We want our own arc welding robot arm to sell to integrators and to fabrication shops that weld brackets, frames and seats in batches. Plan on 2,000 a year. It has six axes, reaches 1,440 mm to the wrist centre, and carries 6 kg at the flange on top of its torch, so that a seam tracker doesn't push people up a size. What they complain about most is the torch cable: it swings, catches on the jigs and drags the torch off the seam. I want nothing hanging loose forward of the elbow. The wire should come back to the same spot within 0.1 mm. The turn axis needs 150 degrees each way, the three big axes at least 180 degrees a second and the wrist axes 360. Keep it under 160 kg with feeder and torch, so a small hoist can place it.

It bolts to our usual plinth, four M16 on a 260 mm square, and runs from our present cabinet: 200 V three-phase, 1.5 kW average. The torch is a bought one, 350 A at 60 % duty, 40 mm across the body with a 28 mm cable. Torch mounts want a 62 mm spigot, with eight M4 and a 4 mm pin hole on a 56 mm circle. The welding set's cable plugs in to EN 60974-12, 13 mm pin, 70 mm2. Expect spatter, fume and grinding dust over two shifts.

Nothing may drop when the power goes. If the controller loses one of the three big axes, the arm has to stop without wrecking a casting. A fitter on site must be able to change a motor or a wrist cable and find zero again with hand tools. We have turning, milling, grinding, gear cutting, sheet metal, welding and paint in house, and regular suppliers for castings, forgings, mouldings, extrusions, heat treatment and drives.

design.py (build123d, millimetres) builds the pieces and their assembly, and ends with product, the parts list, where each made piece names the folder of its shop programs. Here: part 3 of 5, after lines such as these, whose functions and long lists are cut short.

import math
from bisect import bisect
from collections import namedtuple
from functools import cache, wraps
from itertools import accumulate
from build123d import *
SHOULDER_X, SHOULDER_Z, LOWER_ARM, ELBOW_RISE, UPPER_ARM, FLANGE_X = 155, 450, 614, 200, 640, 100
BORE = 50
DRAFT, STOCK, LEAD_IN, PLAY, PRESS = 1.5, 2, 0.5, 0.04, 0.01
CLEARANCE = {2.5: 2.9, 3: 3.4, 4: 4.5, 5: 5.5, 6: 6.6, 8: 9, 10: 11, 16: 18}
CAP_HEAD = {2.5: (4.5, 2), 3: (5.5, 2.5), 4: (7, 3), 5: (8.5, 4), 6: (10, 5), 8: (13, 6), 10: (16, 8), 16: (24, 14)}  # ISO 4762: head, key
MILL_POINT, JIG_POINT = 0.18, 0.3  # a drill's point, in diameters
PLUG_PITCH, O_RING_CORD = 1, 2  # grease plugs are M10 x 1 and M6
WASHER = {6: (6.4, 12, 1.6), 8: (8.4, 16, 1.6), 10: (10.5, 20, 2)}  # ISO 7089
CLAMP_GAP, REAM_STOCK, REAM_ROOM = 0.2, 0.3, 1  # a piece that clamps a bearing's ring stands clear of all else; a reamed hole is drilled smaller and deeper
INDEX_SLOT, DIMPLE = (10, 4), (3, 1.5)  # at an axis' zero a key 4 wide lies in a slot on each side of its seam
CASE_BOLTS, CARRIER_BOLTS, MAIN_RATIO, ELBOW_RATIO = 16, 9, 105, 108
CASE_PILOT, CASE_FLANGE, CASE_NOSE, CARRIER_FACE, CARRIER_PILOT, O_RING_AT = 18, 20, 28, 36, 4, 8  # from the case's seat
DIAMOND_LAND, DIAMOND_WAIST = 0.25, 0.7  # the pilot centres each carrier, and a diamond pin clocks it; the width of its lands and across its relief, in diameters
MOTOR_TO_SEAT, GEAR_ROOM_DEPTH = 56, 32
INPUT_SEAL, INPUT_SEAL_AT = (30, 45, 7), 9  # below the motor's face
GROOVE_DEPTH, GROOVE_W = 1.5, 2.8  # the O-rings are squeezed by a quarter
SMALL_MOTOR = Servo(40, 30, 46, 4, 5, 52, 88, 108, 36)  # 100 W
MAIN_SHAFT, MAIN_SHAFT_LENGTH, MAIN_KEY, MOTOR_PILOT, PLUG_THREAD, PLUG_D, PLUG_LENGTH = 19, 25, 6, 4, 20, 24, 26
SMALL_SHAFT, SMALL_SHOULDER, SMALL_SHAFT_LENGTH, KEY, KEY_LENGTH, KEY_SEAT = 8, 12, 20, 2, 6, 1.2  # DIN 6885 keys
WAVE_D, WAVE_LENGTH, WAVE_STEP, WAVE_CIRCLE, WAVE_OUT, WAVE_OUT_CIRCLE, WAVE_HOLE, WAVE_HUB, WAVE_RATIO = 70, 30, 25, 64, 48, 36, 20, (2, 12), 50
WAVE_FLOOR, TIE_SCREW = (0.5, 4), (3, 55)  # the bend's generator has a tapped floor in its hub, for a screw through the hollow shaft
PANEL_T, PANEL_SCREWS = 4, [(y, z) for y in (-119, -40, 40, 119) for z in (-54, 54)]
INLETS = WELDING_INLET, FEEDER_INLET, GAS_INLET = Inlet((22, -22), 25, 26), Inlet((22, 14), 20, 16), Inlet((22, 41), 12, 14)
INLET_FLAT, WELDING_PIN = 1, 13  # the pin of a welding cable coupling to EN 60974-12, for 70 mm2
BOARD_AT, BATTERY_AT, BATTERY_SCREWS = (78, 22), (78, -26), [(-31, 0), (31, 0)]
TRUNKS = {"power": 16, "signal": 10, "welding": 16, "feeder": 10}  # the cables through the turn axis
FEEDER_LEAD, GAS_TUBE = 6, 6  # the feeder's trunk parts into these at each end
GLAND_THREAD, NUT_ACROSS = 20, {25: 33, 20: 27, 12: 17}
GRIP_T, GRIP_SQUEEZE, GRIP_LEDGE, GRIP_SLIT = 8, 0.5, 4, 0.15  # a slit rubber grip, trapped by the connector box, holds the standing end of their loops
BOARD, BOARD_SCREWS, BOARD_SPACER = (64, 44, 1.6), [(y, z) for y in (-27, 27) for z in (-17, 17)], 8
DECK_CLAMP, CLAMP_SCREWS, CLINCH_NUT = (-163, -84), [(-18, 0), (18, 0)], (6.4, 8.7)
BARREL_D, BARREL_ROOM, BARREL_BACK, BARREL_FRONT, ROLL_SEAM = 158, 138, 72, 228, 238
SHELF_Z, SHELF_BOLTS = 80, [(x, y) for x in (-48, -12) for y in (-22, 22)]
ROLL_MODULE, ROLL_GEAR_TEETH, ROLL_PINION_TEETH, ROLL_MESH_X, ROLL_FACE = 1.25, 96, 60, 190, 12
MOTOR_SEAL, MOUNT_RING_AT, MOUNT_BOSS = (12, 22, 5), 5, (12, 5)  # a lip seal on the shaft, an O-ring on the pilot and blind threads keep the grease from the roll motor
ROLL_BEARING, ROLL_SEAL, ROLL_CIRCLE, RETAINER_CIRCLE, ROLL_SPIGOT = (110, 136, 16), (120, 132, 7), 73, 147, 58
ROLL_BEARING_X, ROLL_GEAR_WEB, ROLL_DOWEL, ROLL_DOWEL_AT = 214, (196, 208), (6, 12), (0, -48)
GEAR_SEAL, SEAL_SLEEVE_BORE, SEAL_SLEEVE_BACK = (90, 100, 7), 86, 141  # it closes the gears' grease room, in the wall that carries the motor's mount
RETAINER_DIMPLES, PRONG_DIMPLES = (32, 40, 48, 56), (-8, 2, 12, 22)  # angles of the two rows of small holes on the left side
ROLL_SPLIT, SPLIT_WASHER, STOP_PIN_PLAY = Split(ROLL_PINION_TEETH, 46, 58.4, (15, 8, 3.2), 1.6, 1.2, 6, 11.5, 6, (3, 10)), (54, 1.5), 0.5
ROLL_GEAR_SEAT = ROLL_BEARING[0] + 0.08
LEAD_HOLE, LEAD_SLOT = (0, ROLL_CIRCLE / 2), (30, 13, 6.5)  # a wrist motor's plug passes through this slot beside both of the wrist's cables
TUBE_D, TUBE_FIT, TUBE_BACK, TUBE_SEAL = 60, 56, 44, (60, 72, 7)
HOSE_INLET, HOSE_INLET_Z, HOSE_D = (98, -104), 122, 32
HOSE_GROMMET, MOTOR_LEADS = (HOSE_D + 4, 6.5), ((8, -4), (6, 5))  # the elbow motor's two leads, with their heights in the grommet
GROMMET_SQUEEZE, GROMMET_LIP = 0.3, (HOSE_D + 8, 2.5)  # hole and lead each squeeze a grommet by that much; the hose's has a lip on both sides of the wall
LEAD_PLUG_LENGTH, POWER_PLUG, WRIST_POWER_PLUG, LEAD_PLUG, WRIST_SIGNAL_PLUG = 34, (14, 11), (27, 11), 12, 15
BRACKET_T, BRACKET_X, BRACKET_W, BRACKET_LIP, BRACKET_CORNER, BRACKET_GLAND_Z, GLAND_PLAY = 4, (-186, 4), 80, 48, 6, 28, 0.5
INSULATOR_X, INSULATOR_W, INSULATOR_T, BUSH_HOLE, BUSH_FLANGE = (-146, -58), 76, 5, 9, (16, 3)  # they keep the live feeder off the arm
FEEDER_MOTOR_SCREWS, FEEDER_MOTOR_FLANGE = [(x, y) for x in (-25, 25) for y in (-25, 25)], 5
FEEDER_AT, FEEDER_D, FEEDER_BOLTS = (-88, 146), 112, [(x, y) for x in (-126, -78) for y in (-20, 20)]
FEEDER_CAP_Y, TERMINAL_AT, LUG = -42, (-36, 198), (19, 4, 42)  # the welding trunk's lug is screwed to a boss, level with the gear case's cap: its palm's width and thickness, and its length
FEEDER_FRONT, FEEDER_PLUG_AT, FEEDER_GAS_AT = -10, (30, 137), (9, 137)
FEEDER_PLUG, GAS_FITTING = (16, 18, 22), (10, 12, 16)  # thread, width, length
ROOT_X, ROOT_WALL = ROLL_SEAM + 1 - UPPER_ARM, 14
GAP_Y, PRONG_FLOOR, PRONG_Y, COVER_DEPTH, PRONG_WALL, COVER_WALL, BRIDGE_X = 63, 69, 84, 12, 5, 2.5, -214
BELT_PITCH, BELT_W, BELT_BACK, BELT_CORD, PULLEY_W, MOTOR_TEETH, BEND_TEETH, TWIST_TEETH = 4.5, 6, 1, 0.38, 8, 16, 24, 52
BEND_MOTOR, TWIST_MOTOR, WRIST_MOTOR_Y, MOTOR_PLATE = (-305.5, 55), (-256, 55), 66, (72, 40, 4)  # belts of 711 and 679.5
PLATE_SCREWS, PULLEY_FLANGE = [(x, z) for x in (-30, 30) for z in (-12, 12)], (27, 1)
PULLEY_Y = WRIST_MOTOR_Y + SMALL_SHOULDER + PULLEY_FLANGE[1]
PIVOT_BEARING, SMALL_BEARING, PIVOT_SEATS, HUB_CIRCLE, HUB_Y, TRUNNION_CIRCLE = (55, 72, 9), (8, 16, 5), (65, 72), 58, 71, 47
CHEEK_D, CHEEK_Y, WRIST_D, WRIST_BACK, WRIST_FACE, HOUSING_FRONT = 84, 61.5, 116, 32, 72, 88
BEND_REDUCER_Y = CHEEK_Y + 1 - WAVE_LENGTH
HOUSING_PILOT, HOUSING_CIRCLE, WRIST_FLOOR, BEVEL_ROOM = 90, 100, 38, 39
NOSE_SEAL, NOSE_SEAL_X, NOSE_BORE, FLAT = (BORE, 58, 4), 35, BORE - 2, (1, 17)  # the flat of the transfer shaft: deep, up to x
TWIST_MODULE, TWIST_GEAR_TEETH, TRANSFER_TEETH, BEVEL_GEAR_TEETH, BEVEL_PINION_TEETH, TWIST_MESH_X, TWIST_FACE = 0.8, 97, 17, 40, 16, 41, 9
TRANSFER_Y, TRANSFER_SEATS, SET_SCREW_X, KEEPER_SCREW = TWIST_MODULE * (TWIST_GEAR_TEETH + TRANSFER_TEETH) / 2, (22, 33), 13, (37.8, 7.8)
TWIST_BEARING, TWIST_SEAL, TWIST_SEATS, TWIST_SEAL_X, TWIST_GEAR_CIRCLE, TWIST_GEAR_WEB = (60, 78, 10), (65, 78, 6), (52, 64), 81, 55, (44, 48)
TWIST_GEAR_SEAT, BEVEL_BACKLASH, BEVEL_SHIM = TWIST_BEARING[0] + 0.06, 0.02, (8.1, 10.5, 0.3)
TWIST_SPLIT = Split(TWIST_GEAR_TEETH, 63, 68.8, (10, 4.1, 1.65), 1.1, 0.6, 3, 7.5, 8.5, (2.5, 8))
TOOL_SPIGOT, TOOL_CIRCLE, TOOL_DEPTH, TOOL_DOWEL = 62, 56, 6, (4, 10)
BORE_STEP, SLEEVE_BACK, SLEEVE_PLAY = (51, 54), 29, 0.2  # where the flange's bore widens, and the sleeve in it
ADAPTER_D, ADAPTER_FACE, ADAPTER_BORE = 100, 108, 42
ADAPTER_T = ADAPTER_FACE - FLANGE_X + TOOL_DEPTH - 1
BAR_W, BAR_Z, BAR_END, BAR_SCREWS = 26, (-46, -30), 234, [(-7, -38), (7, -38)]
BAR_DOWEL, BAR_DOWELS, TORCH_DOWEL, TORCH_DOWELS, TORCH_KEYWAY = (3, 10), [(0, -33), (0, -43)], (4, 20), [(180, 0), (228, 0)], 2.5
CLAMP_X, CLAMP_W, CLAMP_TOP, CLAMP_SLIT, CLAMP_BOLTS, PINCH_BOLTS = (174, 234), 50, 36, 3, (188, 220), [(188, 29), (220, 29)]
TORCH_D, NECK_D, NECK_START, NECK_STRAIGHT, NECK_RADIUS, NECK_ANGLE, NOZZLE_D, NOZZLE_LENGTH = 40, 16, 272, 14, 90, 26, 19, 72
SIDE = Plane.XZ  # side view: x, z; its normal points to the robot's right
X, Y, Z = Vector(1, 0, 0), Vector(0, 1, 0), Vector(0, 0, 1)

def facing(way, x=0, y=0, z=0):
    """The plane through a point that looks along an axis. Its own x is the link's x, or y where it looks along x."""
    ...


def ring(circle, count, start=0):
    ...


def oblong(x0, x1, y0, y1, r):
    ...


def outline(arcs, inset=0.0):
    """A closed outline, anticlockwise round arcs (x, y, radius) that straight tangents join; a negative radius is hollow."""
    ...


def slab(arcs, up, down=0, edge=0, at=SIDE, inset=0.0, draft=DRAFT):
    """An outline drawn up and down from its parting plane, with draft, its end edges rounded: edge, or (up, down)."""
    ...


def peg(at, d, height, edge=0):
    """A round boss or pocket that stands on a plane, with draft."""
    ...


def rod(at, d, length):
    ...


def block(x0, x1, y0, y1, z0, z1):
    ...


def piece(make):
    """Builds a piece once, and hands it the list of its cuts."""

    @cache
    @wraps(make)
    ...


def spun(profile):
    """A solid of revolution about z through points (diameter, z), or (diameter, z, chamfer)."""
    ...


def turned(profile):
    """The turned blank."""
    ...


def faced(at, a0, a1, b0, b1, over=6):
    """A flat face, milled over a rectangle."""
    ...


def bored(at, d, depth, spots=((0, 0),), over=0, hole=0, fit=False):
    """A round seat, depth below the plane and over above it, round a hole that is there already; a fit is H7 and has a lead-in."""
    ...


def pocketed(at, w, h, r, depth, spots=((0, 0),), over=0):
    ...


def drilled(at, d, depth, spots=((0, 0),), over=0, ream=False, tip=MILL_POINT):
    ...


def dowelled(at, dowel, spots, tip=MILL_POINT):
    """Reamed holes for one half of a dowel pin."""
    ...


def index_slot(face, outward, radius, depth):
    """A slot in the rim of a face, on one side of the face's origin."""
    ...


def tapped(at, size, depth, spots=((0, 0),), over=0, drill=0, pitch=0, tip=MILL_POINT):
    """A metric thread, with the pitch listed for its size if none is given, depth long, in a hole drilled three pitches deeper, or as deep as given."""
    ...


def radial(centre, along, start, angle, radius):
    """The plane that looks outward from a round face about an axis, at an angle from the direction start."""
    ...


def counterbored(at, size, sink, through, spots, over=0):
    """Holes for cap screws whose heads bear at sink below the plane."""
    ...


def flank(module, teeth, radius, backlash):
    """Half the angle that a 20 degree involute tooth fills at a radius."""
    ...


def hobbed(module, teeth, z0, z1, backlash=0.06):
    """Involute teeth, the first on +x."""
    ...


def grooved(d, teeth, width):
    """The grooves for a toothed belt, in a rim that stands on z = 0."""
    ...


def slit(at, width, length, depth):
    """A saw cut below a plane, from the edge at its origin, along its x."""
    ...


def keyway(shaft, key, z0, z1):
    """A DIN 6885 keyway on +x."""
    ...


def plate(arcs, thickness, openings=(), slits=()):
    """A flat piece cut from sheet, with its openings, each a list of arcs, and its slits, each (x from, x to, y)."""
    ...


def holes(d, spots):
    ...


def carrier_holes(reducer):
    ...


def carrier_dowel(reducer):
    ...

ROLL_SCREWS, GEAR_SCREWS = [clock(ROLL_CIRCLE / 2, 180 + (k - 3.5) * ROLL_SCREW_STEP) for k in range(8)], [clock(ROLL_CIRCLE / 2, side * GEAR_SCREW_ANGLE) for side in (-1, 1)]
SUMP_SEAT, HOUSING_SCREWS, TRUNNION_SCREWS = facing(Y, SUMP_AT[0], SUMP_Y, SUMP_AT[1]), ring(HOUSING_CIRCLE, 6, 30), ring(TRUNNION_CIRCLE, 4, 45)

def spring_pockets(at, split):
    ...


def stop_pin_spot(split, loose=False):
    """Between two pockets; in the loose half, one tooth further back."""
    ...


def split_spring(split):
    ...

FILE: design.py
@piece
def make_roll_gear():
    """From its back; its hub clamps the bearing's inner ring, and its web stands clear of the shaft's end."""
    tip, end = ROLL_MODULE * (ROLL_GEAR_TEETH + 2), ROLL_BEARING_X - ROLL_MESH_X
    back, front = ROLL_GEAR_WEB[0] - ROLL_MESH_X, ROLL_GEAR_WEB[1] - ROLL_MESH_X - CLAMP_GAP
    with BuildPart() as gear:
        turned([(GEAR_SEAL[0], 0, 0.5), (tip, 0, 0.4), (tip, ROLL_FACE, 0.4), (116, ROLL_FACE), (116, end, 0.5), (ROLL_GEAR_SEAT, end, 0.5), (ROLL_GEAR_SEAT, front, 0.7),
                (TUBE_FIT, front, 0.5), (TUBE_FIT, back, 0.5), (GEAR_SEAL[0], back, 0.5)])
        web = facing(Z, z=front)
        drilled(web, CLEARANCE[6], front - back + 1, ROLL_SCREWS)
        drilled(web, CLEARANCE[4], front - back + 1, GEAR_SCREWS)
        pocketed(web, *LEAD_SLOT, front - back + 1, [LEAD_HOLE])
        hobbed(ROLL_MODULE, ROLL_GEAR_TEETH, 0, ROLL_FACE)
    return gear.part


@piece
def make_roll_shaft():
    """From its back; the seal runs on its collar, and the upper arm sits on its spigot."""
    collar, face = ROLL_BEARING_X + ROLL_BEARING[2] - ROLL_GEAR_WEB[1], ROOT_X + UPPER_ARM - ROLL_GEAR_WEB[1]
    with BuildPart() as shaft:
        turned([(BORE, 0, 1), (ROLL_BEARING[0] + 2 * PRESS, 0, 1), (ROLL_BEARING[0] + 2 * PRESS, collar), (117, collar), (117, collar + 1), (ROLL_SEAL[0], collar + 1, 0.3),
                (ROLL_SEAL[0], face, 1), (ROLL_SPIGOT - PLAY, face), (ROLL_SPIGOT - PLAY, face + 4, 0.5), (BORE, face + 4, 1)])
        drilled(facing(-Z), CLEARANCE[6], face + 1, ROLL_SCREWS)
        pocketed(facing(-Z), *LEAD_SLOT, face + 0.5, [LEAD_HOLE])
        tapped(facing(-Z), 4, 10, GEAR_SCREWS)
        dowelled(facing(Z, z=face), ROLL_DOWEL, [ROLL_DOWEL_AT])
    return shaft.part


@piece
def make_seal_sleeve():
    """From its back; pressed into the roll gear, it runs in the grease room's seal. The wrist's cables and the upper arm's screws lie dry inside it."""
    d, end = GEAR_SEAL[0] + 4 * PRESS, ROLL_GEAR_WEB[0] - SEAL_SLEEVE_BACK
    with BuildPart() as sleeve:
        turned([(SEAL_SLEEVE_BORE, 0, 0.5), (d, 0, 1), (d, end, 0.7), (SEAL_SLEEVE_BORE, end, 0.3)])
    return sleeve.part


@piece
def make_bearing_retainer():
    """From its back; it centres on the bearing's outer ring, and clamps it."""
    high, ring_face = (x - BARREL_FRONT - CLAMP_GAP for x in (ROLL_SEAM, ROLL_BEARING_X + ROLL_BEARING[2]))
    with BuildPart() as retainer:
        turned([(ROLL_BEARING[1] + PLAY, 0, 0.3), (BARREL_D, 0, 0.3), (BARREL_D, high, 0.5), (ROLL_SEAL[1], high, 0.5), (ROLL_SEAL[1], high - ROLL_SEAL[2]),
                (128, high - ROLL_SEAL[2]), (128, ring_face), (ROLL_BEARING[1] + PLAY, ring_face)])
        counterbored(facing(Z, z=high), 4, 4.5, high - 4.5, ring(RETAINER_CIRCLE, 8, 22.5))
        index_slot(facing(Z, z=high), -Y, BARREL_D / 2 + 1, 4)
        for angle in RETAINER_DIMPLES:
            drilled(radial((0, 0, high / 2), Z, X, angle, BARREL_D / 2), *DIMPLE, tip=JIG_POINT)
    return retainer.part


@piece
def make_guide_tube():
    """From its back end; the torch cable runs inside it, and the wrist motors' leads loop round it."""
    shoulder, end = ROLL_GEAR_WEB[0] - TUBE_BACK, ROLL_GEAR_WEB[1] - TUBE_BACK - 1
    with BuildPart() as tube:
        turned([(BORE, 0, 1), (TUBE_D, 0, 1), (TUBE_D, shoulder), (TUBE_FIT + 0.1, shoulder), (TUBE_FIT + 0.1, end, 0.5), (BORE, end, 1)])
    return tube.part


# ================================================================ belt drives in the prongs. Hub, trunnion and shaft count z outward from the prong's inner face
INNER_SEAT, OUTER_SEAT = (y - GAP_Y for y in PIVOT_SEATS)
PIVOT_END, SHAFT_END = OUTER_SEAT + SMALL_BEARING[2], PULLEY_Y + PULLEY_W - 1 - GAP_Y
SMALL_SEAT = SMALL_BEARING[1] - PRESS
BEARING_PAIR = [(SMALL_SEAT, PIVOT_END, 0.3), (SMALL_SEAT, OUTER_SEAT), (13.6, OUTER_SEAT), (13.6, INNER_SEAT + SMALL_BEARING[2]), (SMALL_SEAT, INNER_SEAT + SMALL_BEARING[2])]


def pitch_d(teeth):
    return teeth * BELT_PITCH / math.pi


def pulley_d(teeth):
    return round(pitch_d(teeth) - 2 * BELT_CORD, 1)


@piece
def make_pulley(teeth):
    with BuildPart() as wheel:
        turned([(SMALL_SHAFT, 0, 0.3), (pulley_d(teeth), 0, 0.3), (pulley_d(teeth), PULLEY_W, 0.3), (SMALL_SHAFT, PULLEY_W, 0.3)])
        grooved(pulley_d(teeth), teeth, PULLEY_W)
        keyway(SMALL_SHAFT, KEY, 0, PULLEY_W)
    return wheel.part


def disc(d, hole, thickness, key=False):
    with BuildPart() as washer:
        plate([(0, 0, d / 2)], thickness, [[(0, 0, hole / 2), (hole / 2, 0, 1.3)] if key else [(0, 0, hole / 2)]])
    return washer.part


@piece
def make_inner_flange(d):
    return disc(d, SMALL_SHAFT + 0.2, PULLEY_FLANGE[1], key=True)


@piece
def make_outer_flange(d):
    return disc(d, CLEARANCE[3], PULLEY_FLANGE[1])


@piece
def make_end_washer():
    return disc(13, CLEARANCE[3], PULLEY_FLANGE[1])


@piece
def make_motor_plate():
    """Its slots let the belt be tensioned."""
    w, h, thickness = MOTOR_PLATE
    with BuildPart() as mount:
        slots = [[(x - 1, z, 2.25), (x + 1, z, 2.25)] for x, z in PLATE_SCREWS]
        plate(oblong(-w / 2 - 1, w / 2 + 1, -h / 2, h / 2, 5), thickness, [*slots, *holes(SMALL_MOTOR.pilot + 0.3, [(0, 0)])])
        tapped(facing(Z, z=thickness), 4, thickness + 1.5, motor_holes(SMALL_MOTOR))
    return mount.part


@piece
def make_bend_hub():
    """Ties the bend reducer's output to the right prong, and carries the input shaft."""
    face, seat = CHEEK_Y + 1 - GAP_Y, HUB_Y - GAP_Y
    with BuildPart() as hub:
        turned([(SMALL_SEAT, face - 2, 0.3), (WAVE_HOLE - PLAY, face - 2, 0.3), (WAVE_HOLE - PLAY, face), (WAVE_OUT - PLAY, face, 0.5), (WAVE_OUT - PLAY, seat), (68, seat, 0.3),
                (68, seat + 3, 0.3), (24, seat + 3), (24, PIVOT_END, 0.3), *BEARING_PAIR])
        counterbored(facing(Z, z=seat + 3), 4, 4.5, seat - 1.5 - face, ring(WAVE_OUT_CIRCLE, 6))
        drilled(facing(Z, z=seat + 3), CLEARANCE[4], 4, ring(HUB_CIRCLE, 6, 30))
    return hub.part


BEND_KEYS = (BEND_REDUCER_Y + WAVE_FLOOR[1] + 4.5 - GAP_Y, PULLEY_Y + KEY_LENGTH / 2 - GAP_Y)


@piece
def make_bend_shaft():
    """Hollow: one screw through it draws the wave generator against its end, and the pulley and both bearings against its collar."""
    start, d = BEND_REDUCER_Y + WAVE_FLOOR[1] - GAP_Y, SMALL_SHAFT - 0.01
    with BuildPart() as shaft:
        turned([(0, start), (d, start, 0.5), (d, INNER_SEAT - 3), (10.5, INNER_SEAT - 3, 0.3), (10.5, INNER_SEAT), (d, INNER_SEAT), (d, SHAFT_END, 0.5), (0, SHAFT_END)])
        for end in (facing(Z, z=SHAFT_END), facing(-Z, z=start)):
            drilled(end, CLEARANCE[TIE_SCREW[0]], (SHAFT_END - start) / 2 + 1)
        pocketed(Plane((SMALL_SHAFT / 2, 0, 0), x_dir=Z, z_dir=X), KEY_LENGTH, KEY, KEY / 2, KEY_SEAT, [(z, 0) for z in BEND_KEYS], over=0.5)
    return shaft.part


@piece
def make_twist_trunnion():
    """The wrist's left pivot; it carries the bevel pinion."""
    face, collar = CHEEK_Y - GAP_Y, INNER_SEAT + PIVOT_BEARING[2]
    with BuildPart() as trunnion:
        turned([(34, face - 2.5, 0.3), (BEVEL_ROOM - PLAY, face - 2.5, 0.5), (BEVEL_ROOM - PLAY, face), (PIVOT_BEARING[0] + PRESS, face, 0.5), (PIVOT_BEARING[0] + PRESS, collar), (60, collar, 0.3),
                (60, PIVOT_END, 0.3), *BEARING_PAIR, (SMALL_SEAT, INNER_SEAT - 1, 0.3), (34, INNER_SEAT - 1)])
        counterbored(facing(Z, z=PIVOT_END), 3, 3.5, PIVOT_END - 3.5 - face, TRUNNION_SCREWS)
    return trunnion.part


@piece
def make_transfer_shaft():
    """Counts z from the bend axis; its pinion is cut on it."""
    tip, collar, d = TWIST_MODULE * (TRANSFER_TEETH + 2), TRANSFER_SEATS[1] + SMALL_BEARING[2], SMALL_SHAFT - 0.01
    with BuildPart() as shaft:
        turned([(0, 7), (d, 7, 0.5), (d, collar), (10.5, collar), (10.5, TWIST_MESH_X), (tip, TWIST_MESH_X, 0.3), (tip, TWIST_MESH_X + TWIST_FACE + 1, 1), (0, TWIST_MESH_X + TWIST_FACE + 1)])
        faced(Plane((SMALL_SHAFT / 2 - FLAT[0], 0, 0), x_dir=Z, z_dir=X), 6, FLAT[1], -5, 5, FLAT[0] + 0.5)
        hobbed(TWIST_MODULE, TRANSFER_TEETH, TWIST_MESH_X, TWIST_MESH_X + TWIST_FACE + 1)
    return shaft.part


@piece
def make_bearing_spacer():
    high = TRANSFER_SEATS[1] - TRANSFER_SEATS[0] - SMALL_BEARING[2]
    with BuildPart() as spacer:
        turned([(13.5, 0, 0.2), (SMALL_BEARING[1] - 0.1, 0, 0.2), (SMALL_BEARING[1] - 0.1, high, 0.2), (13.5, high, 0.2)])
    return spacer.part


TWIST_TIP, TWIST_HALF, TWIST_HUB_END = TWIST_MODULE * (TWIST_GEAR_TEETH + 2), TWIST_FACE / 2, TWIST_SEATS[0] - TWIST_MESH_X


@piece
def make_twist_gear():
    """The fixed half of the split gear, from its back. Its hub carries the loose half and clamps the bearings' inner rings; its web stands clear of the flange's shoulder."""
    back, front, hub = TWIST_GEAR_WEB[0] - TWIST_MESH_X, TWIST_GEAR_WEB[1] - TWIST_MESH_X - CLAMP_GAP, TWIST_SPLIT.hub - PLAY
    with BuildPart() as gear:
        turned([(61, 0, 0.5), (TWIST_TIP, 0, 0.3), (TWIST_TIP, TWIST_HALF, 0.3), (hub, TWIST_HALF, 0.5), (hub, TWIST_HUB_END, 0.2), (TWIST_GEAR_SEAT, TWIST_HUB_END, 0.2),
                (TWIST_GEAR_SEAT, front, 0.5), (BORE + 0.4, front), (BORE + 0.4, back), (61, back, 0.5)])
        drilled(facing(Z, z=front), CLEARANCE[2.5], front - back + 1, ring(TWIST_GEAR_CIRCLE, 8))
        spring_pockets(facing(Z, z=TWIST_HALF), TWIST_SPLIT)
        drilled(facing(Z, z=TWIST_HALF), TWIST_SPLIT.pin[0], TWIST_HALF + 1, stop_pin_spot(TWIST_SPLIT))
        hobbed(TWIST_MODULE, TWIST_GEAR_TEETH, 0, TWIST_HALF)
    return gear.part


@piece
def make_loose_gear():
    """Wound on by one tooth against four springs and kept so by the stop pin, it rides up the chamfered ends of the pinion's teeth,
    and bears on their other flanks with 3.8 N m, more than the flange's rated load. The first bearing's inner ring keeps it on the hub."""
    boss, end = TWIST_SPLIT.hub + 2.4, TWIST_HUB_END - TWIST_HALF - 0.1
    with BuildPart() as gear:
        turned([(TWIST_SPLIT.hub, 0, 0.6), (TWIST_TIP, 0, 0.3), (TWIST_TIP, TWIST_HALF, 0.3), (boss, TWIST_HALF, 0.5), (boss, end, 0.2), (TWIST_SPLIT.hub, end, 0.2)])
        spring_pockets(facing(-Z), TWIST_SPLIT)
        drilled(facing(-Z), TWIST_SPLIT.pin[0] + STOP_PIN_PLAY, TWIST_HALF + 1, stop_pin_spot(TWIST_SPLIT, loose=True))
        hobbed(TWIST_MODULE, TWIST_GEAR_TEETH, 0, TWIST_HALF)
    return gear.part


@piece
def make_gear_spring():
    return split_spring(TWIST_SPLIT)


TOOL_DOWELS = ring(TOOL_CIRCLE, 1, 112.5)


@piece
def make_tool_flange():
    """The hollow output shaft, from the gear's seat. Its nose runs in the inner seal, and keeps the torch cable off the gear."""
    nose, collar, step, end = (x - TWIST_GEAR_WEB[1] for x in (NOSE_SEAL_X - 1, TWIST_SEATS[1] + TWIST_BEARING[2], FLANGE_X - TOOL_DEPTH, FLANGE_X))
    with BuildPart() as flange:
        turned([(NOSE_BORE, nose, 0.3), (NOSE_SEAL[0] + PRESS, nose, 0.3), (NOSE_SEAL[0] + PRESS, 0), (TWIST_BEARING[0] + PRESS, 0, 0.7), (TWIST_BEARING[0] + PRESS, collar), (TWIST_SEAL[0], collar, 0.3),
                (TWIST_SEAL[0], step, 0.5), (TOOL_SPIGOT - PLAY, step), (TOOL_SPIGOT - PLAY, end, 0.3), (BORE, end, 0.3), (BORE, BORE_STEP[1] - TWIST_GEAR_WEB[1]), (NOSE_BORE, BORE_STEP[0] - TWIST_GEAR_WEB[1])])
        tapped(facing(-Z), 2.5, 7.5, ring(TWIST_GEAR_CIRCLE, 8))
        tapped(facing(Z, z=end), 4, 8, ring(TOOL_CIRCLE, 8))
        drilled(facing(Z, z=end), TOOL_DOWEL[0] - PRESS, TOOL_DOWEL[1] / 2 + LEAD_IN, TOOL_DOWELS, ream=True)
    return flange.part


@piece
def make_twist_housing():
    """From its back. Two angular contact bearings stand back to back on its rib, which is as wide as the spacer between their inner rings.
    The light press fits close their thin races, which gives the preload and holds both outer rings against the rib."""
    seat, end, rib, front = (x - TWIST_SEATS[0] for x in (WRIST_FACE, HOUSING_FRONT, TWIST_SEATS[0] + TWIST_BEARING[2], TWIST_SEATS[1]))
    bore = TWIST_BEARING[1] - PRESS
    with BuildPart() as housing:
        turned([(bore, 0, 0.5), (HOUSING_PILOT - PLAY, 0, 1), (HOUSING_PILOT - PLAY, seat), (WRIST_D, seat, 0.5), (WRIST_D, end, 3), (bore, end, 0.5), (bore, front), (73, front), (73, rib), (bore, rib)])
        counterbored(facing(Z, z=end), 4, 5, end - seat - 5, HOUSING_SCREWS)
        index_slot(facing(Z, z=end), X, ADAPTER_D / 2 + 3, 2)
    return housing.part


# ================================================================ welding gear
ADAPTER_SCREWS = ring(TOOL_CIRCLE, 4, 45)


@piece
def make_torch_adapter():
    """From its back, with a recess for the tool flange's spigot."""
    end = ADAPTER_T
    with BuildPart() as adapter:
        turned([(TOOL_SPIGOT, 0, 0.5), (ADAPTER_D, 0, 0.5), (ADAPTER_D, end - 3, 1), (ADAPTER_D - 6, end - 3), (ADAPTER_D - 6, end, 0.5), (ADAPTER_BORE, end, 1), (ADAPTER_BORE, TOOL_DEPTH - 1), (TOOL_SPIGOT, TOOL_DEPTH - 1)])
        drilled(facing(Z, z=end), CLEARANCE[4], end - TOOL_DEPTH + 2, ADAPTER_SCREWS)
        counterbored(facing(-Z), 5, 5.5, end - 5.5, BAR_SCREWS)
        drilled(facing(Z, z=end), TOOL_DOWEL[0], end - TOOL_DEPTH + 2, TOOL_DOWELS, ream=True)
        dowelled(facing(Z, z=end), BAR_DOWEL, BAR_DOWELS)
        index_slot(facing(-Z), X, ADAPTER_D / 2 + 1, 4)
    return adapter.part


@piece
def make_cable_sleeve():
    """Lines the tool flange, between the step in its bore and the adapter, so that the torch cable bends over plastic"""
    thin, thick = NOSE_BORE - SLEEVE_PLAY, BORE - SLEEVE_PLAY
    with BuildPart() as sleeve:
        turned([(ADAPTER_BORE, SLEEVE_BACK, 1.5), (thin, SLEEVE_BACK, 0.7), (thin, BORE_STEP[0]), (thick, BORE_STEP[1]), (thick, FLANGE_X, 0.3), (ADAPTER_BORE, FLANGE_X, 0.3)])
    return sleeve.part


@piece
def make_torch_bar():
    with BuildPart() as bar:
        add(block(ADAPTER_FACE, BAR_END, -BAR_W / 2, BAR_W / 2, *BAR_Z))
        tapped(facing(-X, ADAPTER_FACE), 5, 11, BAR_SCREWS)
        drilled(facing(-Z, z=BAR_Z[0]), CLEARANCE[6], BAR_Z[1] - BAR_Z[0] + 1, [(x, 0) for x in CLAMP_BOLTS])
        dowelled(facing(-X, ADAPTER_FACE), BAR_DOWEL, BAR_DOWELS)
        drilled(facing(-Z, z=BAR_Z[0]), TORCH_DOWEL[0] - 2 * PRESS, BAR_Z[1] - BAR_Z[0] + 1, TORCH_DOWELS, ream=True)
    return bar.part


CLAMP_SECTION = [(-BAR_W / 2, BAR_Z[1]), (BAR_W / 2, BAR_Z[1]), (CLAMP_W / 2, -16), (CLAMP_W / 2, 12), (12, 24), (12, CLAMP_TOP), (-12, CLAMP_TOP), (-12, 24), (-CLAMP_W / 2, 12), (-CLAMP_W / 2, -16)]


@piece
def make_torch_clamp():
    """Two pins in the bar locate it, and stand on into its bore as the key for the torch."""
    with BuildPart() as clamp:
        with BuildSketch(facing(X, CLAMP_X[0])):
            Polygon(*CLAMP_SECTION, align=None)
        extrude(amount=CLAMP_X[1] - CLAMP_X[0])
        bored(facing(X, CLAMP_X[1]), TORCH_D, CLAMP_X[1] - CLAMP_X[0] + 1, hole=TORCH_D - 4, fit=True)
        tapped(facing(-Z, z=BAR_Z[1]), 6, 12, [(x, 0) for x in CLAMP_BOLTS], drill=14)
        drilled(facing(-Z, z=BAR_Z[1]), TORCH_DOWEL[0], 12, TORCH_DOWELS, ream=True)
        slit(facing(Y, CLAMP_X[0], CLAMP_SLIT / 2, CLAMP_TOP), CLAMP_SLIT, CLAMP_X[1] - CLAMP_X[0], CLAMP_TOP - TORCH_D / 2 + 1)
        drilled(facing(Y, y=12), CLEARANCE[5], 11, PINCH_BOLTS)
        tapped(facing(Y, y=-CLAMP_SLIT / 2), 5, 12.5, PINCH_BOLTS, over=12 + CLAMP_SLIT / 2)
    return clamp.part


@piece
def make_feeder_bracket():
    """A flat foot on the casing's shelf, and a lip with a gland for the user's lines."""
    (back, front), t = BRACKET_X, BRACKET_T
    with BuildPart() as bracket:
        with BuildSketch(SIDE) as side:
            Polygon((front, 0), (front, t), (back + t, t), (back + t, BRACKET_LIP), (back, BRACKET_LIP), (back, 0), align=None)
            fillet(side.vertices().sort_by_distance((back, 0))[0], 2 * t)
            fillet(side.vertices().sort_by_distance((back + t, t))[0], t)
        extrude(amount=BRACKET_W / 2, both=True)
        fillet(bracket.edges().filter_by(Axis.Z).group_by(Axis.X)[-1] + bracket.edges().filter_by(Axis.X).group_by(Axis.Z)[-1], BRACKET_CORNER)
        for d, spots in ((CLEARANCE[8], SHELF_BOLTS), (BUSH_HOLE, FEEDER_BOLTS)):
            with Locations(*spots):
                Hole(d / 2)
        with Locations(facing(-X, back, 0, BRACKET_GLAND_Z)):
            Hole((20 + GLAND_PLAY) / 2, depth=t)
    return bracket.part


@piece
def make_feeder_insulator():
    """Lies between the bracket and the feeder, whose body is at the wire's voltage; a bush keeps each screw off the bracket"""
    with BuildPart() as insulator:
        add(block(*INSULATOR_X, -INSULATOR_W / 2, INSULATOR_W / 2, 0, INSULATOR_T))
        drilled(facing(Z, z=INSULATOR_T), BUSH_HOLE, INSULATOR_T + 1, FEEDER_BOLTS)
    return insulator.part


# ================================================================ bought parts
def hexagon(across, z0, z1):
    return Solid.extrude(Face(Wire.make_polygon([(*p, z0) for p in ring(across / math.cos(math.pi / 6), 6)])), Z * (z1 - z0))


@piece
def make_cap_screw(size, length):
    head, key = CAP_HEAD[size]
    with BuildPart() as screw:
        add(spun([(0, -length), (size, -length, 0.12 * min(size, 5)), (size, 0), (head, 0), (head, size, 0.1 * size), (0, size)]))
        add(hexagon(key, 0.45 * size, size), mode=Mode.SUBTRACT)
    return screw.part


@piece
def make_button_screw(size, length):
    with BuildPart() as screw:
        add(spun([(0, -length), (size, -length, 0.12 * size), (size, 0), (1.9 * size, 0), (1.9 * size, 0.08 * size), (1.72 * size, 0.22 * size), (0.78 * size, 0.55 * size), (0, 0.55 * size)]))
        add(hexagon(0.62 * size, 0.2 * size, size), mode=Mode.SUBTRACT)
    return screw.part


@piece
def make_set_screw(size, length):
    with BuildPart() as screw:
        add(spun([(0, -length), (size, -length, 0.12 * size), (size, 0), (0, 0)]))
        add(hexagon(size / 2, -0.4 * length, 0), mode=Mode.SUBTRACT)
    return screw.part


@piece
def make_screw_plug(size):
    with BuildPart() as plug:
        add(spun([(0, -0.8 * size), (size, -0.8 * size, 0.5), (size, 0), (size + 4, 0), (size + 4, 3, 0.5), (0, 3)]))
        add(hexagon(size / 2, -2, 3), mode=Mode.SUBTRACT)
    return plug.part


@piece
def make_dowel(d, length):
    with BuildPart() as pin:
        add(spun([(0, 0), (d, 0, 0.1 * d), (d, length, 0.1 * d), (0, length)]))
    return pin.part


@piece
def make_diamond_pin(d, length):
    """Its round shank is pressed in. Its head bears on two lands, and is relieved along x, which points at the pilot's axis"""
    shank, head, land, waist = d + 2 * PRESS, d - PLAY, DIAMOND_LAND * d / 2, DIAMOND_WAIST * d / 2
    with BuildPart() as pin:
        add(spun([(0, 0), (shank, 0, 0.1 * d), (shank, length / 2), (head, length / 2), (head, length, 0.1 * d), (0, length)]))
        with BuildSketch(Plane.XY.offset(length / 2 - LEAD_IN)):
            Polygon((waist, 0), (land, -d / 2), (d, -d / 2), (d, d / 2), (land, d / 2), align=None)
            mirror(about=Plane.YZ)
        extrude(amount=length, mode=Mode.SUBTRACT)
    return pin.part


@piece
def make_spring_pin(d, length):
    """As it sits in its hole."""
    with BuildPart() as pin:
        add(spun([(0.6 * d, 0), (d, 0, 0.1 * d), (d, length, 0.1 * d), (0.6 * d, length)]))
        add(block(0, d, -0.05 * d, 0.05 * d, 0, length), mode=Mode.SUBTRACT)
    return pin.part


@piece
def make_key():
    """Lies along z, in a keyseat on +x."""
    with BuildPart() as key:
        with BuildSketch(Plane((SMALL_SHAFT / 2 - KEY_SEAT, 0, 0), x_dir=Z, z_dir=X)):
            SlotOverall(KEY_LENGTH, KEY)
        extrude(amount=KEY)
    return key.part


def raceway(sizes, gap=0.0):
    d, outside, width = sizes
    shoulder, crest = (d + share * (outside - d) + gap for share in (0.325, 0.75))
    return [(shoulder, 0), (shoulder, 0.25 * width - gap / 4), (crest, 0.4 * width - gap / 4), (crest, 0.6 * width + gap / 4), (shoulder, 0.75 * width + gap / 4), (shoulder, width)]


@piece
def make_inner_ring(sizes):
    d, _, width = sizes
    with BuildPart() as inner:
        add(spun([(d, 0, 0.3), *raceway(sizes), (d, width, 0.3)]))
    return inner.part


@piece
def make_outer_ring(sizes):
    _, outside, width = sizes
    with BuildPart() as outer:
        add(spun([(outside, 0, 0.3), (outside, width, 0.3), *raceway(sizes, 0.06)[::-1]]))
    return outer.part


@piece
def make_lip_seal(sizes):
    d, outside, width = sizes
    with BuildPart() as seal:
        add(spun([(d + 1, 0), (outside, 0), (outside, width), (outside - 3, width), (outside - 3, 1.6), (d + 4, 1.6), (d + 3.6, width - 1), (d + 1.6, width - 1), (d, width - 2.2), (d + 1.2, 1.6)]))
    return seal.part


@piece
def make_o_ring(bore):
    with BuildPart() as o_ring:
        Torus((bore + O_RING_CORD) / 2, O_RING_CORD / 2)
    return o_ring.part


@piece
def make_ring(hole, d, thickness):
    """A washer or spacer."""
    with BuildPart() as washer:
        add(spun([(hole, 0), (d, 0), (d, thickness), (hole, thickness)]))
    return washer.part


@piece
def make_clinch_nut():
    shank, d = CLINCH_NUT
    with BuildPart() as nut:
        add(spun([(5, -0.9), (shank, -0.9), (shank, 0), (d, 0), (d, 2), (5, 2)]))
    return nut.part

# ---------------------------------------------------------------- cycloidal reducers: z runs from the case's seat toward the output
CRANK_GEARS, PINION_D = (-27, -19), 16


def o_ring_bores(reducer):
    """One on the case's pilot and one in the carrier's face, both inside their bolt circles."""
    return reducer.pilot - 2 * GROOVE_DEPTH, reducer.carrier_circle - 2 * reducer.carrier_bolt


def main_bearings(reducer, gap=0.0):
    """The line between case and carrier, over the two angular bearings that carry the joint."""
    d, crest = reducer.carrier + gap, reducer.carrier + 9 + gap
    return [point for z in (-10, 20) for point in ((d, z - 5 - gap), (crest, z - 1 - gap), (crest, z + 1 + gap), (d, z + 5 + gap))]


@piece
def make_reducer_case(reducer):
    pilot, groove = reducer.pilot - PLAY, o_ring_bores(reducer)[0]
    back, front = -O_RING_AT - GROOVE_W / 2, -O_RING_AT + GROOVE_W / 2
    with BuildPart() as case:
        add(spun([(reducer.carrier + 0.1, -CASE_PILOT), (pilot, -CASE_PILOT, 1), (pilot, back), (groove, back), (groove, front), (pilot, front), (pilot, 0),
                  (reducer.d, 0, 0.5), (reducer.d, CASE_FLANGE, 0.5), (pilot, CASE_FLANGE), (pilot, CASE_NOSE, 1), (reducer.carrier + 0.1, CASE_NOSE), *main_bearings(reducer, 0.1)[::-1]]))
        with Locations(Plane.XY.offset(CASE_FLANGE)), PolarLocations(reducer.bolt_circle / 2, CASE_BOLTS, 180 / CASE_BOLTS):
            Hole(CLEARANCE[reducer.bolt] / 2, CASE_FLANGE)
    return case.part


@piece
def make_reducer_carrier(reducer):
    """With its three crankshafts and their gears; the cycloid discs lie inside it."""
    gear = (reducer.gear_room - 6 - PINION_D) / 2
    cranks = ring(PINION_D + gear + 0.4, 3, 20)
    with BuildPart() as carrier:
        add(spun([(26, 2 - CASE_PILOT), (reducer.carrier - PLAY, 2 - CASE_PILOT, 0.5), *main_bearings(reducer, -PLAY), (reducer.carrier - PLAY, CARRIER_FACE, 1), (26, CARRIER_FACE, 1)]))
        with Locations(*cranks):
            add(spun([(0, CRANK_GEARS[0] - 2), (12, CRANK_GEARS[0] - 2), (12, CRANK_GEARS[0] + 1), (gear - 10, CRANK_GEARS[0] + 1), (gear - 8, CRANK_GEARS[0]), (gear, CRANK_GEARS[0], 0.5),
                      (gear, CRANK_GEARS[1], 0.5), (14, CRANK_GEARS[1]), (14, -10), (0, -10)]))
        bored(facing(Z, z=CARRIER_FACE), 0.12 * reducer.carrier, 6, ring(0.42 * reducer.carrier, 3, 20))
        with BuildSketch(Plane.XY.offset(CARRIER_FACE)):
            Circle((o_ring_bores(reducer)[1] + O_RING_CORD + GROOVE_W) / 2)
            Circle((o_ring_bores(reducer)[1] + O_RING_CORD - GROOVE_W) / 2, mode=Mode.SUBTRACT)
        extrude(amount=-GROOVE_DEPTH, mode=Mode.SUBTRACT)
        tapped(facing(Z, z=CARRIER_FACE), reducer.carrier_bolt, 17, carrier_holes(reducer))
        dowelled(facing(Z, z=CARRIER_FACE), reducer.dowel, carrier_dowel(reducer))
    return carrier.part


@piece
def make_input_gear():
    """Supplied with the reducer; the lip seal runs on its sleeve."""
    start, end = MAIN_SHAFT_LENGTH - 19 - MOTOR_TO_SEAT, MAIN_SHAFT_LENGTH - MOTOR_TO_SEAT
    with BuildPart() as gear:
        add(spun([(MAIN_SHAFT, start), (INPUT_SEAL[0], start), (INPUT_SEAL[0], end + 1, 1), (PINION_D, end + 1), (PINION_D, CRANK_GEARS[1] + 2, 0.5), (CLEARANCE[5], CRANK_GEARS[1] + 2), (CLEARANCE[5], end), (MAIN_SHAFT, end)]))
        add(block(0, MAIN_SHAFT / 2 + 2.8, -MAIN_KEY / 2, MAIN_KEY / 2, start, end), mode=Mode.SUBTRACT)
    return gear.part


# ---------------------------------------------------------------- flat strain wave units, 70 x 30, with a crossed roller bearing for the output: z runs from the housing's back to the output's face
def crossed_rollers(gap=0.0):
    return [(WAVE_OUT + gap, 18.5 - gap), (WAVE_OUT + 7 + gap, 22), (WAVE_OUT + gap, 25.5 + gap)]


@piece
def make_wave_housing():
    with BuildPart() as housing:
        add(spun([(WAVE_OUT + 0.1, 0), (WAVE_D - PLAY, 0, 0.5), (WAVE_D - PLAY, WAVE_STEP, 0.5), (58, WAVE_STEP), (58, WAVE_LENGTH - 1, 0.5), (WAVE_OUT + 0.1, WAVE_LENGTH - 1), *crossed_rollers(0.1)[::-1]]))
        with Locations(Plane.XY.offset(WAVE_STEP)), PolarLocations(WAVE_CIRCLE / 2, 6, 30):
            Hole(CLEARANCE[3] / 2, WAVE_STEP)
    return housing.part


@piece
def make_flexspline():
    """The thin cup with the output flange."""
    with BuildPart() as cup:
        add(spun([(WAVE_OUT - 1.4, 2), (WAVE_OUT, 2), *crossed_rollers(), (WAVE_OUT, WAVE_LENGTH, 0.5), (WAVE_HOLE, WAVE_LENGTH, 0.5), (WAVE_HOLE, 18), (WAVE_OUT - 1.4, 18)]))
        tapped(facing(Z, z=WAVE_LENGTH), 4, 8.5, ring(WAVE_OUT_CIRCLE, 6))
    return cup.part


def wave_cam():
    """The outside of a wave generator, from its hub's back to its front."""
    back, front = WAVE_HUB
    return [(16, back + 2), (34, back + 2), (34, back + 1), (WAVE_OUT - 1.5, back + 1), (WAVE_OUT - 1.5, front - 2), (34, front - 2), (34, front - 3), (16, front - 3), (16, front), (SMALL_SHAFT, front)]


@piece
def make_wave_generator():
    with BuildPart() as cam:
        add(spun([(SMALL_SHAFT, WAVE_HUB[0]), (16, WAVE_HUB[0]), *wave_cam()]))
        keyway(SMALL_SHAFT, KEY, *WAVE_HUB)
    return cam.part


@piece
def make_bend_generator():
    """With a closed hub, to the robot maker's order."""
    back, floor = WAVE_FLOOR
    with BuildPart() as cam:
        add(spun([(0, back), (16, back), *wave_cam(), (SMALL_SHAFT, floor), (0, floor)]))
        keyway(SMALL_SHAFT, KEY, floor, WAVE_HUB[1])
        tapped(facing(Z, z=floor), TIE_SCREW[0], floor - back)
    return cam.part


# ---------------------------------------------------------------- servomotors: with short shafts to the robot maker's order; the flange's face at z = 0, the shaft toward +z, the sockets on +x
def motor_holes(motor):
    return ring(motor.bolt_circle, 2 if motor is SMALL_MOTOR else 4, 45)


def motor_sockets(motor):
    """The faces of the power socket and of the encoder's."""
    return [Plane((motor.flange / 2 + 10, 0, 20 - motor.brake), x_dir=Z, z_dir=X), Plane((motor.cap / 2 + 8, 0, 19 - motor.length), x_dir=Z, z_dir=X)]


def motor_body(motor, z0, z1):
    """A square body whose corners are fluted for the flange's screws."""
    half, flute = motor.flange / 2, CAP_HEAD[motor.bolt][0] / 2 + 0.02 * motor.flange
    prism = Solid.extrude(Face(Pos(0, 0, z0) * outline(oblong(-half, half, -half, half, 0.3 * motor.flange))), Z * (z1 - z0))
    return prism.cut(*[rod(facing(Z, x, y, z0), 2 * flute, z1 - z0) for x, y in ring(motor.bolt_circle, 4, 45)])


def socket(at):
    add(rod(at.offset(-14), PLUG_THREAD + 7, 14))
    tapped(at, PLUG_THREAD, 9.5, drill=10)


@piece
def make_motor_stator(motor):
    half = motor.flange / 2
    with BuildPart() as stator:
        with BuildSketch() as flange:
            Rectangle(motor.flange, motor.flange)
            chamfer(flange.vertices(), 0.075 * motor.flange)
            with Locations(*motor_holes(motor)):
                Circle(CLEARANCE[motor.bolt] / 2, mode=Mode.SUBTRACT)
        extrude(amount=-motor.plate)
        add([motor_body(motor, -motor.stator, -motor.plate), spun([(0, 0), (motor.pilot - PLAY, 0), (motor.pilot - PLAY, min(MOTOR_PILOT, motor.plate / 2), 0.5), (0, min(MOTOR_PILOT, motor.plate / 2))])])
        if motor is not SMALL_MOTOR:
            with PolarLocations(half, 4), Locations(*[(0, k * 0.1 * motor.flange, -0.55 * motor.stator) for k in (-1, 0, 1)]):
                Box(5, 0.045 * motor.flange, 0.62 * motor.stator, mode=Mode.SUBTRACT)
        add([rod(facing(-Z, z=-motor.plate - 4), 0.52 * motor.flange, motor.stator), rod(facing(-Z, z=6), shaft_collar(motor) + 0.1, 30)], mode=Mode.SUBTRACT)
    return stator.part


def shaft_collar(motor):
    return MOTOR_SEAL[0] if motor is SMALL_MOTOR else 24


@piece
def make_motor_rotor(motor):
    """Shaft, key and magnets."""
    small = motor is SMALL_MOTOR
    d, length, step, key = (SMALL_SHAFT, SMALL_SHAFT_LENGTH, SMALL_SHOULDER, KEY) if small else (MAIN_SHAFT, MAIN_SHAFT_LENGTH, 5, MAIN_KEY)
    drum, tail = 0.52 * motor.flange - 1, 0.16 * motor.flange
    with BuildPart() as rotor:
        add(spun([(0, 8 - motor.length), (tail, 8 - motor.length), (tail, 0.05 - motor.stator), (drum, 0.05 - motor.stator), (drum, -motor.plate - 4.05), (shaft_collar(motor), -motor.plate - 4.05),
                  (shaft_collar(motor), step), (d - 0.01, step), (d - 0.01, length, 0.5), (0, length)]))
        add(block(d / 2 - 1, d / 2 + 0.4 * key, -key / 2, key / 2, step + (1 if small else 2), length - 1))
        tapped(facing(Z, z=length), 3 if small else 5, 8 if small else 13)
    return rotor.part


@piece
def make_motor_brake(motor):
    """Spring-applied, released by 24 V."""
    with BuildPart() as brake:
        add(motor_body(motor, -motor.brake, -motor.stator))
        add(rod(facing(-Z), 0.16 * motor.flange + 0.1, motor.length), mode=Mode.SUBTRACT)
        if motor is not SMALL_MOTOR:
            with Locations((0, 0, 14 - motor.brake)), PolarLocations(0.56 * motor.flange, 21, 26, 308, endpoint=True):
                Box(0.22 * motor.flange, 0.05 * motor.flange, 36, mode=Mode.SUBTRACT)
            socket(motor_sockets(motor)[0])
    return brake.part


@piece
def make_motor_encoder(motor):
    with BuildPart() as encoder:
        add(spun([(0.16 * motor.flange + 0.1, -motor.brake), (motor.cap + 0.06 * motor.flange, -motor.brake), (motor.cap, -motor.length, 0.04 * motor.flange), (0, -motor.length),
                  (0, 6 - motor.length), (0.16 * motor.flange + 0.1, 6 - motor.length)]))
        if motor is not SMALL_MOTOR:
            with Locations((0, 0, -motor.brake)), PolarLocations(motor.cap / 2 + 3, 4, 45):
                add([rod(facing(-Z), 9, 8), rod(facing(-Z), 6.5, 11)])
                add(hexagon(3, -11, -9), mode=Mode.SUBTRACT)
            socket(motor_sockets(motor)[1])
    return encoder.part


@piece
def make_motor_plug():
    with BuildPart() as plug:
        add(spun([(0, -7), (PLUG_THREAD, -7), (PLUG_THREAD, 0), (PLUG_D, 0), (PLUG_D, 11, 1), (20, 11), (20, 19), (14, PLUG_LENGTH), (0, PLUG_LENGTH)]))
    return plug.part


@piece
def make_power_plug(wide, thick):
    """A latched plug with two rows of contacts, each in a cell of its own, in the harness' socket."""
    with BuildPart() as plug:
        with BuildSketch():
            RectangleRounded(wide, thick, 1)
        extrude(amount=0.65 * LEAD_PLUG_LENGTH)
        with BuildSketch():
            RectangleRounded(wide - 1, thick - 1.5, 0.5)
        extrude(amount=LEAD_PLUG_LENGTH)
    return plug.part


@piece
def make_lead_plug(d):
    """The keyed, screened plug on an encoder's lead, in the harness' socket."""
    length = LEAD_PLUG_LENGTH
    with BuildPart() as plug:
        add(spun([(0, 0), (d - 4, 0), (d - 2, 6), (d - 2, length / 2 - 4), (d, length / 2 - 4, 0.5), (d, length / 2 + 4, 0.5), (d - 2, length / 2 + 4), (d - 2, length - 6), (d - 4, length), (0, length)]))
    return plug.part


# ---------------------------------------------------------------- belts and bevel gears
@piece
def make_belt(motor, teeth):
    """In the side view, about the bend axis; its teeth lie in the pulleys' grooves."""
    arcs = [(0, 0, pulley_d(teeth) / 2), (*motor, pulley_d(MOTOR_TEETH) / 2)]
    with BuildPart() as belt:
        extrude(Face(outline(arcs, -BELT_BACK), [outline(arcs)]), BELT_W / 2, both=True)
    return belt.part


def bevel_teeth(teeth, mate, phase):
    """Straight bevel teeth on their root cone, with the apex at the origin and the back toward +z."""
    cone, m = math.atan2(teeth, mate), TWIST_MODULE
    spur, inner = teeth / math.cos(cone), 1 - 5 / (m * math.hypot(teeth, mate) / 2)
    back = lambda rise: (m * teeth / 2 + rise * math.cos(cone), m * mate / 2 - rise * math.sin(cone))
    turn = lambda rise: math.degrees(flank(m, spur, m * spur / 2 + rise, BEVEL_BACKLASH / 2) / math.cos(cone))
    rises = [m * k for k in (-1.5, -0.8, -0.3, 0.3, 1)]
    corners = [Vector(back(h)[0], 0, back(h)[1]).rotate(Axis.Z, side * turn(h)) for side, order in ((1, rises), (-1, rises[::-1])) for h in order]
    normal = Vector(math.sin(cone), 0, math.cos(cone))
    flat = [p * (m * math.hypot(teeth, mate) / 2 / p.dot(normal)) for p in corners]
    tooth = Solid.make_loft([Wire.make_polygon([p * f for p in flat]) for f in (inner, 1)], ruled=True)
    (r, z), (r_in, z_in) = back(-1.25 * m), back(-2.5 * m)
    return [Rot(0, 0, phase + 360 * k / teeth) * tooth for k in range(teeth)], [(2 * r * inner - 0.2, z * inner - 0.1), (2 * r + 0.1, z + 0.1), (2 * r_in + 0.1, z_in + 0.1)]


@piece
def make_bevel_gear():
    """Lapped with its pinion; a shim behind each, chosen from the measured seats, sets the mesh. Its bore has a flat, on which the set screw draws it tight."""
    teeth, cone = bevel_teeth(BEVEL_GEAR_TEETH, BEVEL_PINION_TEETH, 0)
    with BuildPart() as gear:
        add([spun([(SMALL_SHAFT, 6), (cone[0][0] - 2, 6), *cone, (15, cone[-1][1]), (15, 17), (10.5, 17), (10.5, TRANSFER_SEATS[0] - BEVEL_SHIM[2]), (SMALL_SHAFT, TRANSFER_SEATS[0] - BEVEL_SHIM[2])]), *teeth])
        add(block(SMALL_SHAFT / 2 - FLAT[0] + 0.02, SMALL_SHAFT / 2 + 0.2, -3, 3, 6, FLAT[1] - 0.3))
        tapped(Plane((7.5, 0, SET_SCREW_X), x_dir=Z, z_dir=X), 3, 5, drill=5.5)
    return gear.part


@piece
def make_bevel_pinion():
    """With its shaft."""
    teeth, cone = bevel_teeth(BEVEL_PINION_TEETH, BEVEL_GEAR_TEETH, 180 / BEVEL_PINION_TEETH)
    collar, end, d = PIVOT_SEATS[0] - TRANSFER_Y - BEVEL_SHIM[2], SHAFT_END + GAP_Y - TRANSFER_Y, SMALL_SHAFT - 0.01
    with BuildPart() as pinion:
        add([spun([(0, cone[0][1]), *cone[:2], (10.5, cone[1][1] + 0.4), (10.5, collar), (d, collar), (d, end, 0.5), (0, end)]), *teeth])
        pocketed(Plane((SMALL_SHAFT / 2, 0, BEND_KEYS[1] + GAP_Y - TRANSFER_Y), x_dir=Z, z_dir=X), KEY_LENGTH, KEY, KEY / 2, KEY_SEAT, over=0.5)
        tapped(facing(Z, z=end), 3, 8)
    return pinion.part


# ---------------------------------------------------------------- electrical fittings
@piece
def make_bulkhead_socket(size):
    with BuildPart() as housing:
        with BuildSketch():
            RectangleRounded(43, size.length, 4)
            with GridLocations(*size.screws, 2, 2):
                Circle(CLEARANCE[4] / 2, mode=Mode.SUBTRACT)
        extrude(amount=4)
        with BuildSketch():
            RectangleRounded(43, size.body, 5)
        extrude(amount=27)
        with BuildSketch():
            RectangleRounded(size.cut[0] - 1, size.cut[1] - 1, 3)
        extrude(amount=-12)
        with BuildSketch(Plane.XY.offset(27)):
            RectangleRounded(35, size.body - 8, 2)
            with GridLocations(*size.pitch, *size.grid):
                Circle(size.pin / 2, mode=Mode.SUBTRACT)
        extrude(amount=-9, mode=Mode.SUBTRACT)
    return housing.part


@piece
def make_gland(thread):
    across, bore = NUT_ACROSS[thread], thread / 2
    with BuildPart() as gland:
        add([hexagon(across, 0, 5), hexagon(across, 9, 19), spun([(0, -11), (thread, -11), (thread, 0), (thread + 4, 0), (thread + 4, 22), (thread - 1, 27), (0, 27)])])
        Hole(bore / 2)
    return gland.part


@piece
def make_gland_nut(thread):
    with BuildPart() as nut:
        add(hexagon(NUT_ACROSS[thread], -5, 0))
        tapped(facing(Z), thread, 5)
    return nut.part


def inlet_body(inlet, bore, back, nose=()):
    """From the back of the connector plate, with its thread toward -z."""
    d, length = inlet.thread, PANEL_T + 10
    add([spun([*(nose or [(bore, -length)]), (d, -length, 0.7), (d, 0), (NUT_ACROSS[d], 0), (NUT_ACROSS[d], 4, 0.5), (back, 4), (back, inlet.back, 1), (bore, inlet.back)])])
    add(block(d / 2 - INLET_FLAT, d, -d, d, -length, 0), mode=Mode.SUBTRACT)


def pin_waist():
    d, front = TRUNKS["welding"], -PANEL_T - 10
    return [(d, front), (WELDING_PIN, front), (WELDING_PIN, 4), (d, 4)]


@piece
def make_welding_inlet():
    """Moulded round the pin's waist, it keeps the pin off the plate."""
    with BuildPart() as inlet:
        inlet_body(WELDING_INLET, TRUNKS["welding"], 22, pin_waist()[:0:-1])
    return inlet.part


@piece
def make_welding_pin():
    """Crimped to the welding trunk; the socket of the welding set's cable locks on its nose with a twist."""
    d, face, end = TRUNKS["welding"], -PANEL_T - 13, -PANEL_T - 35
    with BuildPart() as pin:
        add([spun([(0, end), (WELDING_PIN, end, 1), (WELDING_PIN, face), (d, face), *pin_waist(), (d, WELDING_INLET.back), (0, WELDING_INLET.back)]), block(0, d / 2, -2, 2, end + 2, end + 7)])
    return pin.part


@piece
def make_feeder_socket():
    with BuildPart() as inlet:
        inlet_body(FEEDER_INLET, 0, 16, [(0, -12), (14, -12), (14, -24), (17, -24, 0.5), (17, -PANEL_T - 10)])
        add([rod(facing(-Z, x, y, -12), 1.5, 8) for x, y in ring(8, 6)])
    return inlet.part


@piece
def make_gas_coupling():
    """A quick coupling's nipple outside, and a push-in collet for the tube inside."""
    with BuildPart() as inlet:
        inlet_body(GAS_INLET, GAS_TUBE - 2, 12, [(GAS_TUBE - 2, -32), (7, -32, 0.5), (7, -25), (9, -24), (9, -22), (7, -21), (7, -19), (9, -18), (9, -PANEL_T - 10)])
    return inlet.part


@piece
def make_grommet(d, length, *leads):
    """Slit, so that it goes round leads that have their plugs on; each lead is (diameter, height)."""
    with BuildPart() as grommet:
        add(spun([(0, -length), (d, -length, 1), (d, 0), (d + 4, 0), (d + 4, 2.5, 1), (0, 2.5)]))
        for hole, height in leads:
            add([rod(facing(Z, 0, height, -length), hole, length + 3), block(0, d, height - GRIP_SLIT / 2, height + GRIP_SLIT / 2, -length, 3)], mode=Mode.SUBTRACT)
    return grommet.part


@piece
def make_hose_grommet():
    """Slit, and folded into its hole. The hose then keeps it spread, so that its lips take the hose's pull and push"""
    (hole, wall), (d, lip) = HOSE_GROMMET, GROMMET_LIP
    bore, waist = HOSE_D - 2 * GROMMET_SQUEEZE, hole + 2 * GROMMET_SQUEEZE
    with BuildPart() as grommet:
        add(spun([(bore, -wall - lip), (d, -wall - lip, 2), (d, -wall), (waist, -wall), (waist, 0), (d, 0), (d, lip, 1), (bore, lip)]))
        add(block(0, d, -GRIP_SLIT / 2, GRIP_SLIT / 2, -wall - lip, lip), mode=Mode.SUBTRACT)
    return grommet.part


@piece
def make_insulating_bush():
    (d, thickness), hole, end = BUSH_FLANGE, WASHER[6][0], 1 - BRACKET_T - INSULATOR_T
    with BuildPart() as bush:
        add(spun([(hole, end), (BUSH_HOLE - 0.3, end, 0.4), (BUSH_HOLE - 0.3, 0), (d, 0), (d, thickness), (hole, thickness)]))
    return bush.part


@piece
def make_earth_lug():
    with BuildPart() as lug:
        add([spun([(5.3, 0), (10, 0), (10, 1), (5.3, 1)]), block(4, 7, -1.8, 1.8, 0, 1), rod(facing(X, 6, 0, 2), 3.6, 6)])
    return lug.part


@piece
def make_board_spacer():
    with BuildPart() as spacer:
        add([hexagon(5.5, 0, BOARD_SPACER), rod(facing(-Z), 3, 4)])
        tapped(facing(Z, z=BOARD_SPACER), 3, 5.5, drill=6)
    return spacer.part


@piece
def make_battery_pack():
    with BuildPart() as pack:
        with BuildSketch():
            RectangleRounded(70, 14, 3)
            with Locations(*BATTERY_SCREWS):
                Circle(CLEARANCE[3] / 2, mode=Mode.SUBTRACT)
        extrude(amount=2)
        Box(53, 32, 17, align=(Align.CENTER, Align.CENTER, Align.MIN))
        fillet(pack.edges().filter_by(Axis.X).group_by(Axis.Z)[-1], 7)
    return pack.part


@piece
def make_saddle_clamp():
    r = TRUNKS["welding"] / 2
    with BuildPart() as saddle:
        with BuildSketch(SIDE):
            Rectangle(48, 2, align=(Align.CENTER, Align.MIN))
            with Locations((0, r - GRIP_SQUEEZE)):
                Circle(r + 2)
                Rectangle(2 * r + 4, r, align=(Align.CENTER, Align.MAX))
                Circle(r, mode=Mode.SUBTRACT)
                Rectangle(2 * r, r + 3, align=(Align.CENTER, Align.MAX), mode=Mode.SUBTRACT)
            Rectangle(48, 3, align=(Align.CENTER, Align.MAX), mode=Mode.SUBTRACT)
        extrude(amount=10, both=True)
        with Locations(*CLAMP_SCREWS):
            Hole(CLEARANCE[5] / 2)
    return saddle.part


# ---------------------------------------------------------------- wire feeder, in the casing's frame, and torch, in the flange's
FEEDER_FOOT, FEEDER_MOTOR, FEEDER_LEVER, FEEDER_OUTLET = SHELF_Z + BRACKET_T + INSULATOR_T, facing(Z, -44, 64, 170), facing(Z, -132, 0, 214), facing(X, -22, 0, ELBOW_RISE)
TERMINAL = Plane((TERMINAL_AT[0], FEEDER_CAP_Y, TERMINAL_AT[1]), x_dir=(FEEDER_AT[0] - TERMINAL_AT[0], 0, FEEDER_AT[1] - TERMINAL_AT[1]), z_dir=-Y)
FEEDER_SADDLE = Plane((FEEDER_AT[0], FEEDER_CAP_Y, FEEDER_AT[1]), x_dir=TERMINAL.y_dir, z_dir=-Y)
FEEDER_SOCKET, FEEDER_GAS = facing(X, FEEDER_FRONT, *FEEDER_PLUG_AT), facing(X, FEEDER_FRONT, *FEEDER_GAS_AT)


@piece
def make_feeder_body():
    x, z = FEEDER_AT
    with BuildPart() as feeder:
        add([slab([(x, z, FEEDER_D / 2)], 34, 30, edge=8), peg(facing(-Y, x, -30, z), 62, -FEEDER_CAP_Y - 30, 3), block(-136, -66, -28, 28, FEEDER_FOOT, FEEDER_FOOT + 18),
             slab(oblong(-146, -22, 182, 214, 6), 20, 20, edge=3, draft=0), slab(oblong(-78, FEEDER_FRONT, 124, 170, 6), 0, 96, edge=4, draft=0), rod(facing(-X, -140, 0, ELBOW_RISE), 16, 22)])
        add([peg(facing(-Y, x + a, -16, 198), 26, 12, 2) for a in (-22, 22)])
        add(rod(TERMINAL.offset(-24), 22, 24))
        tapped(TERMINAL, 10, 18)
        for aside, _ in CLAMP_SCREWS:
            tapped(FEEDER_SADDLE.shift_origin(FEEDER_SADDLE.origin + FEEDER_SADDLE.x_dir * aside), 5, 10)
        tapped(FEEDER_SOCKET, FEEDER_PLUG[0], 9, pitch=PLUG_PITCH)
        tapped(FEEDER_GAS, GAS_FITTING[0], 9, pitch=PLUG_PITCH)
        tapped(facing(-Z, z=FEEDER_FOOT), 6, 13, FEEDER_BOLTS)
        tapped(FEEDER_MOTOR, 4, 10, FEEDER_MOTOR_SCREWS)
        tapped(FEEDER_LEVER, 8, 13)
        tapped(FEEDER_OUTLET, 16, 18)
    return feeder.part
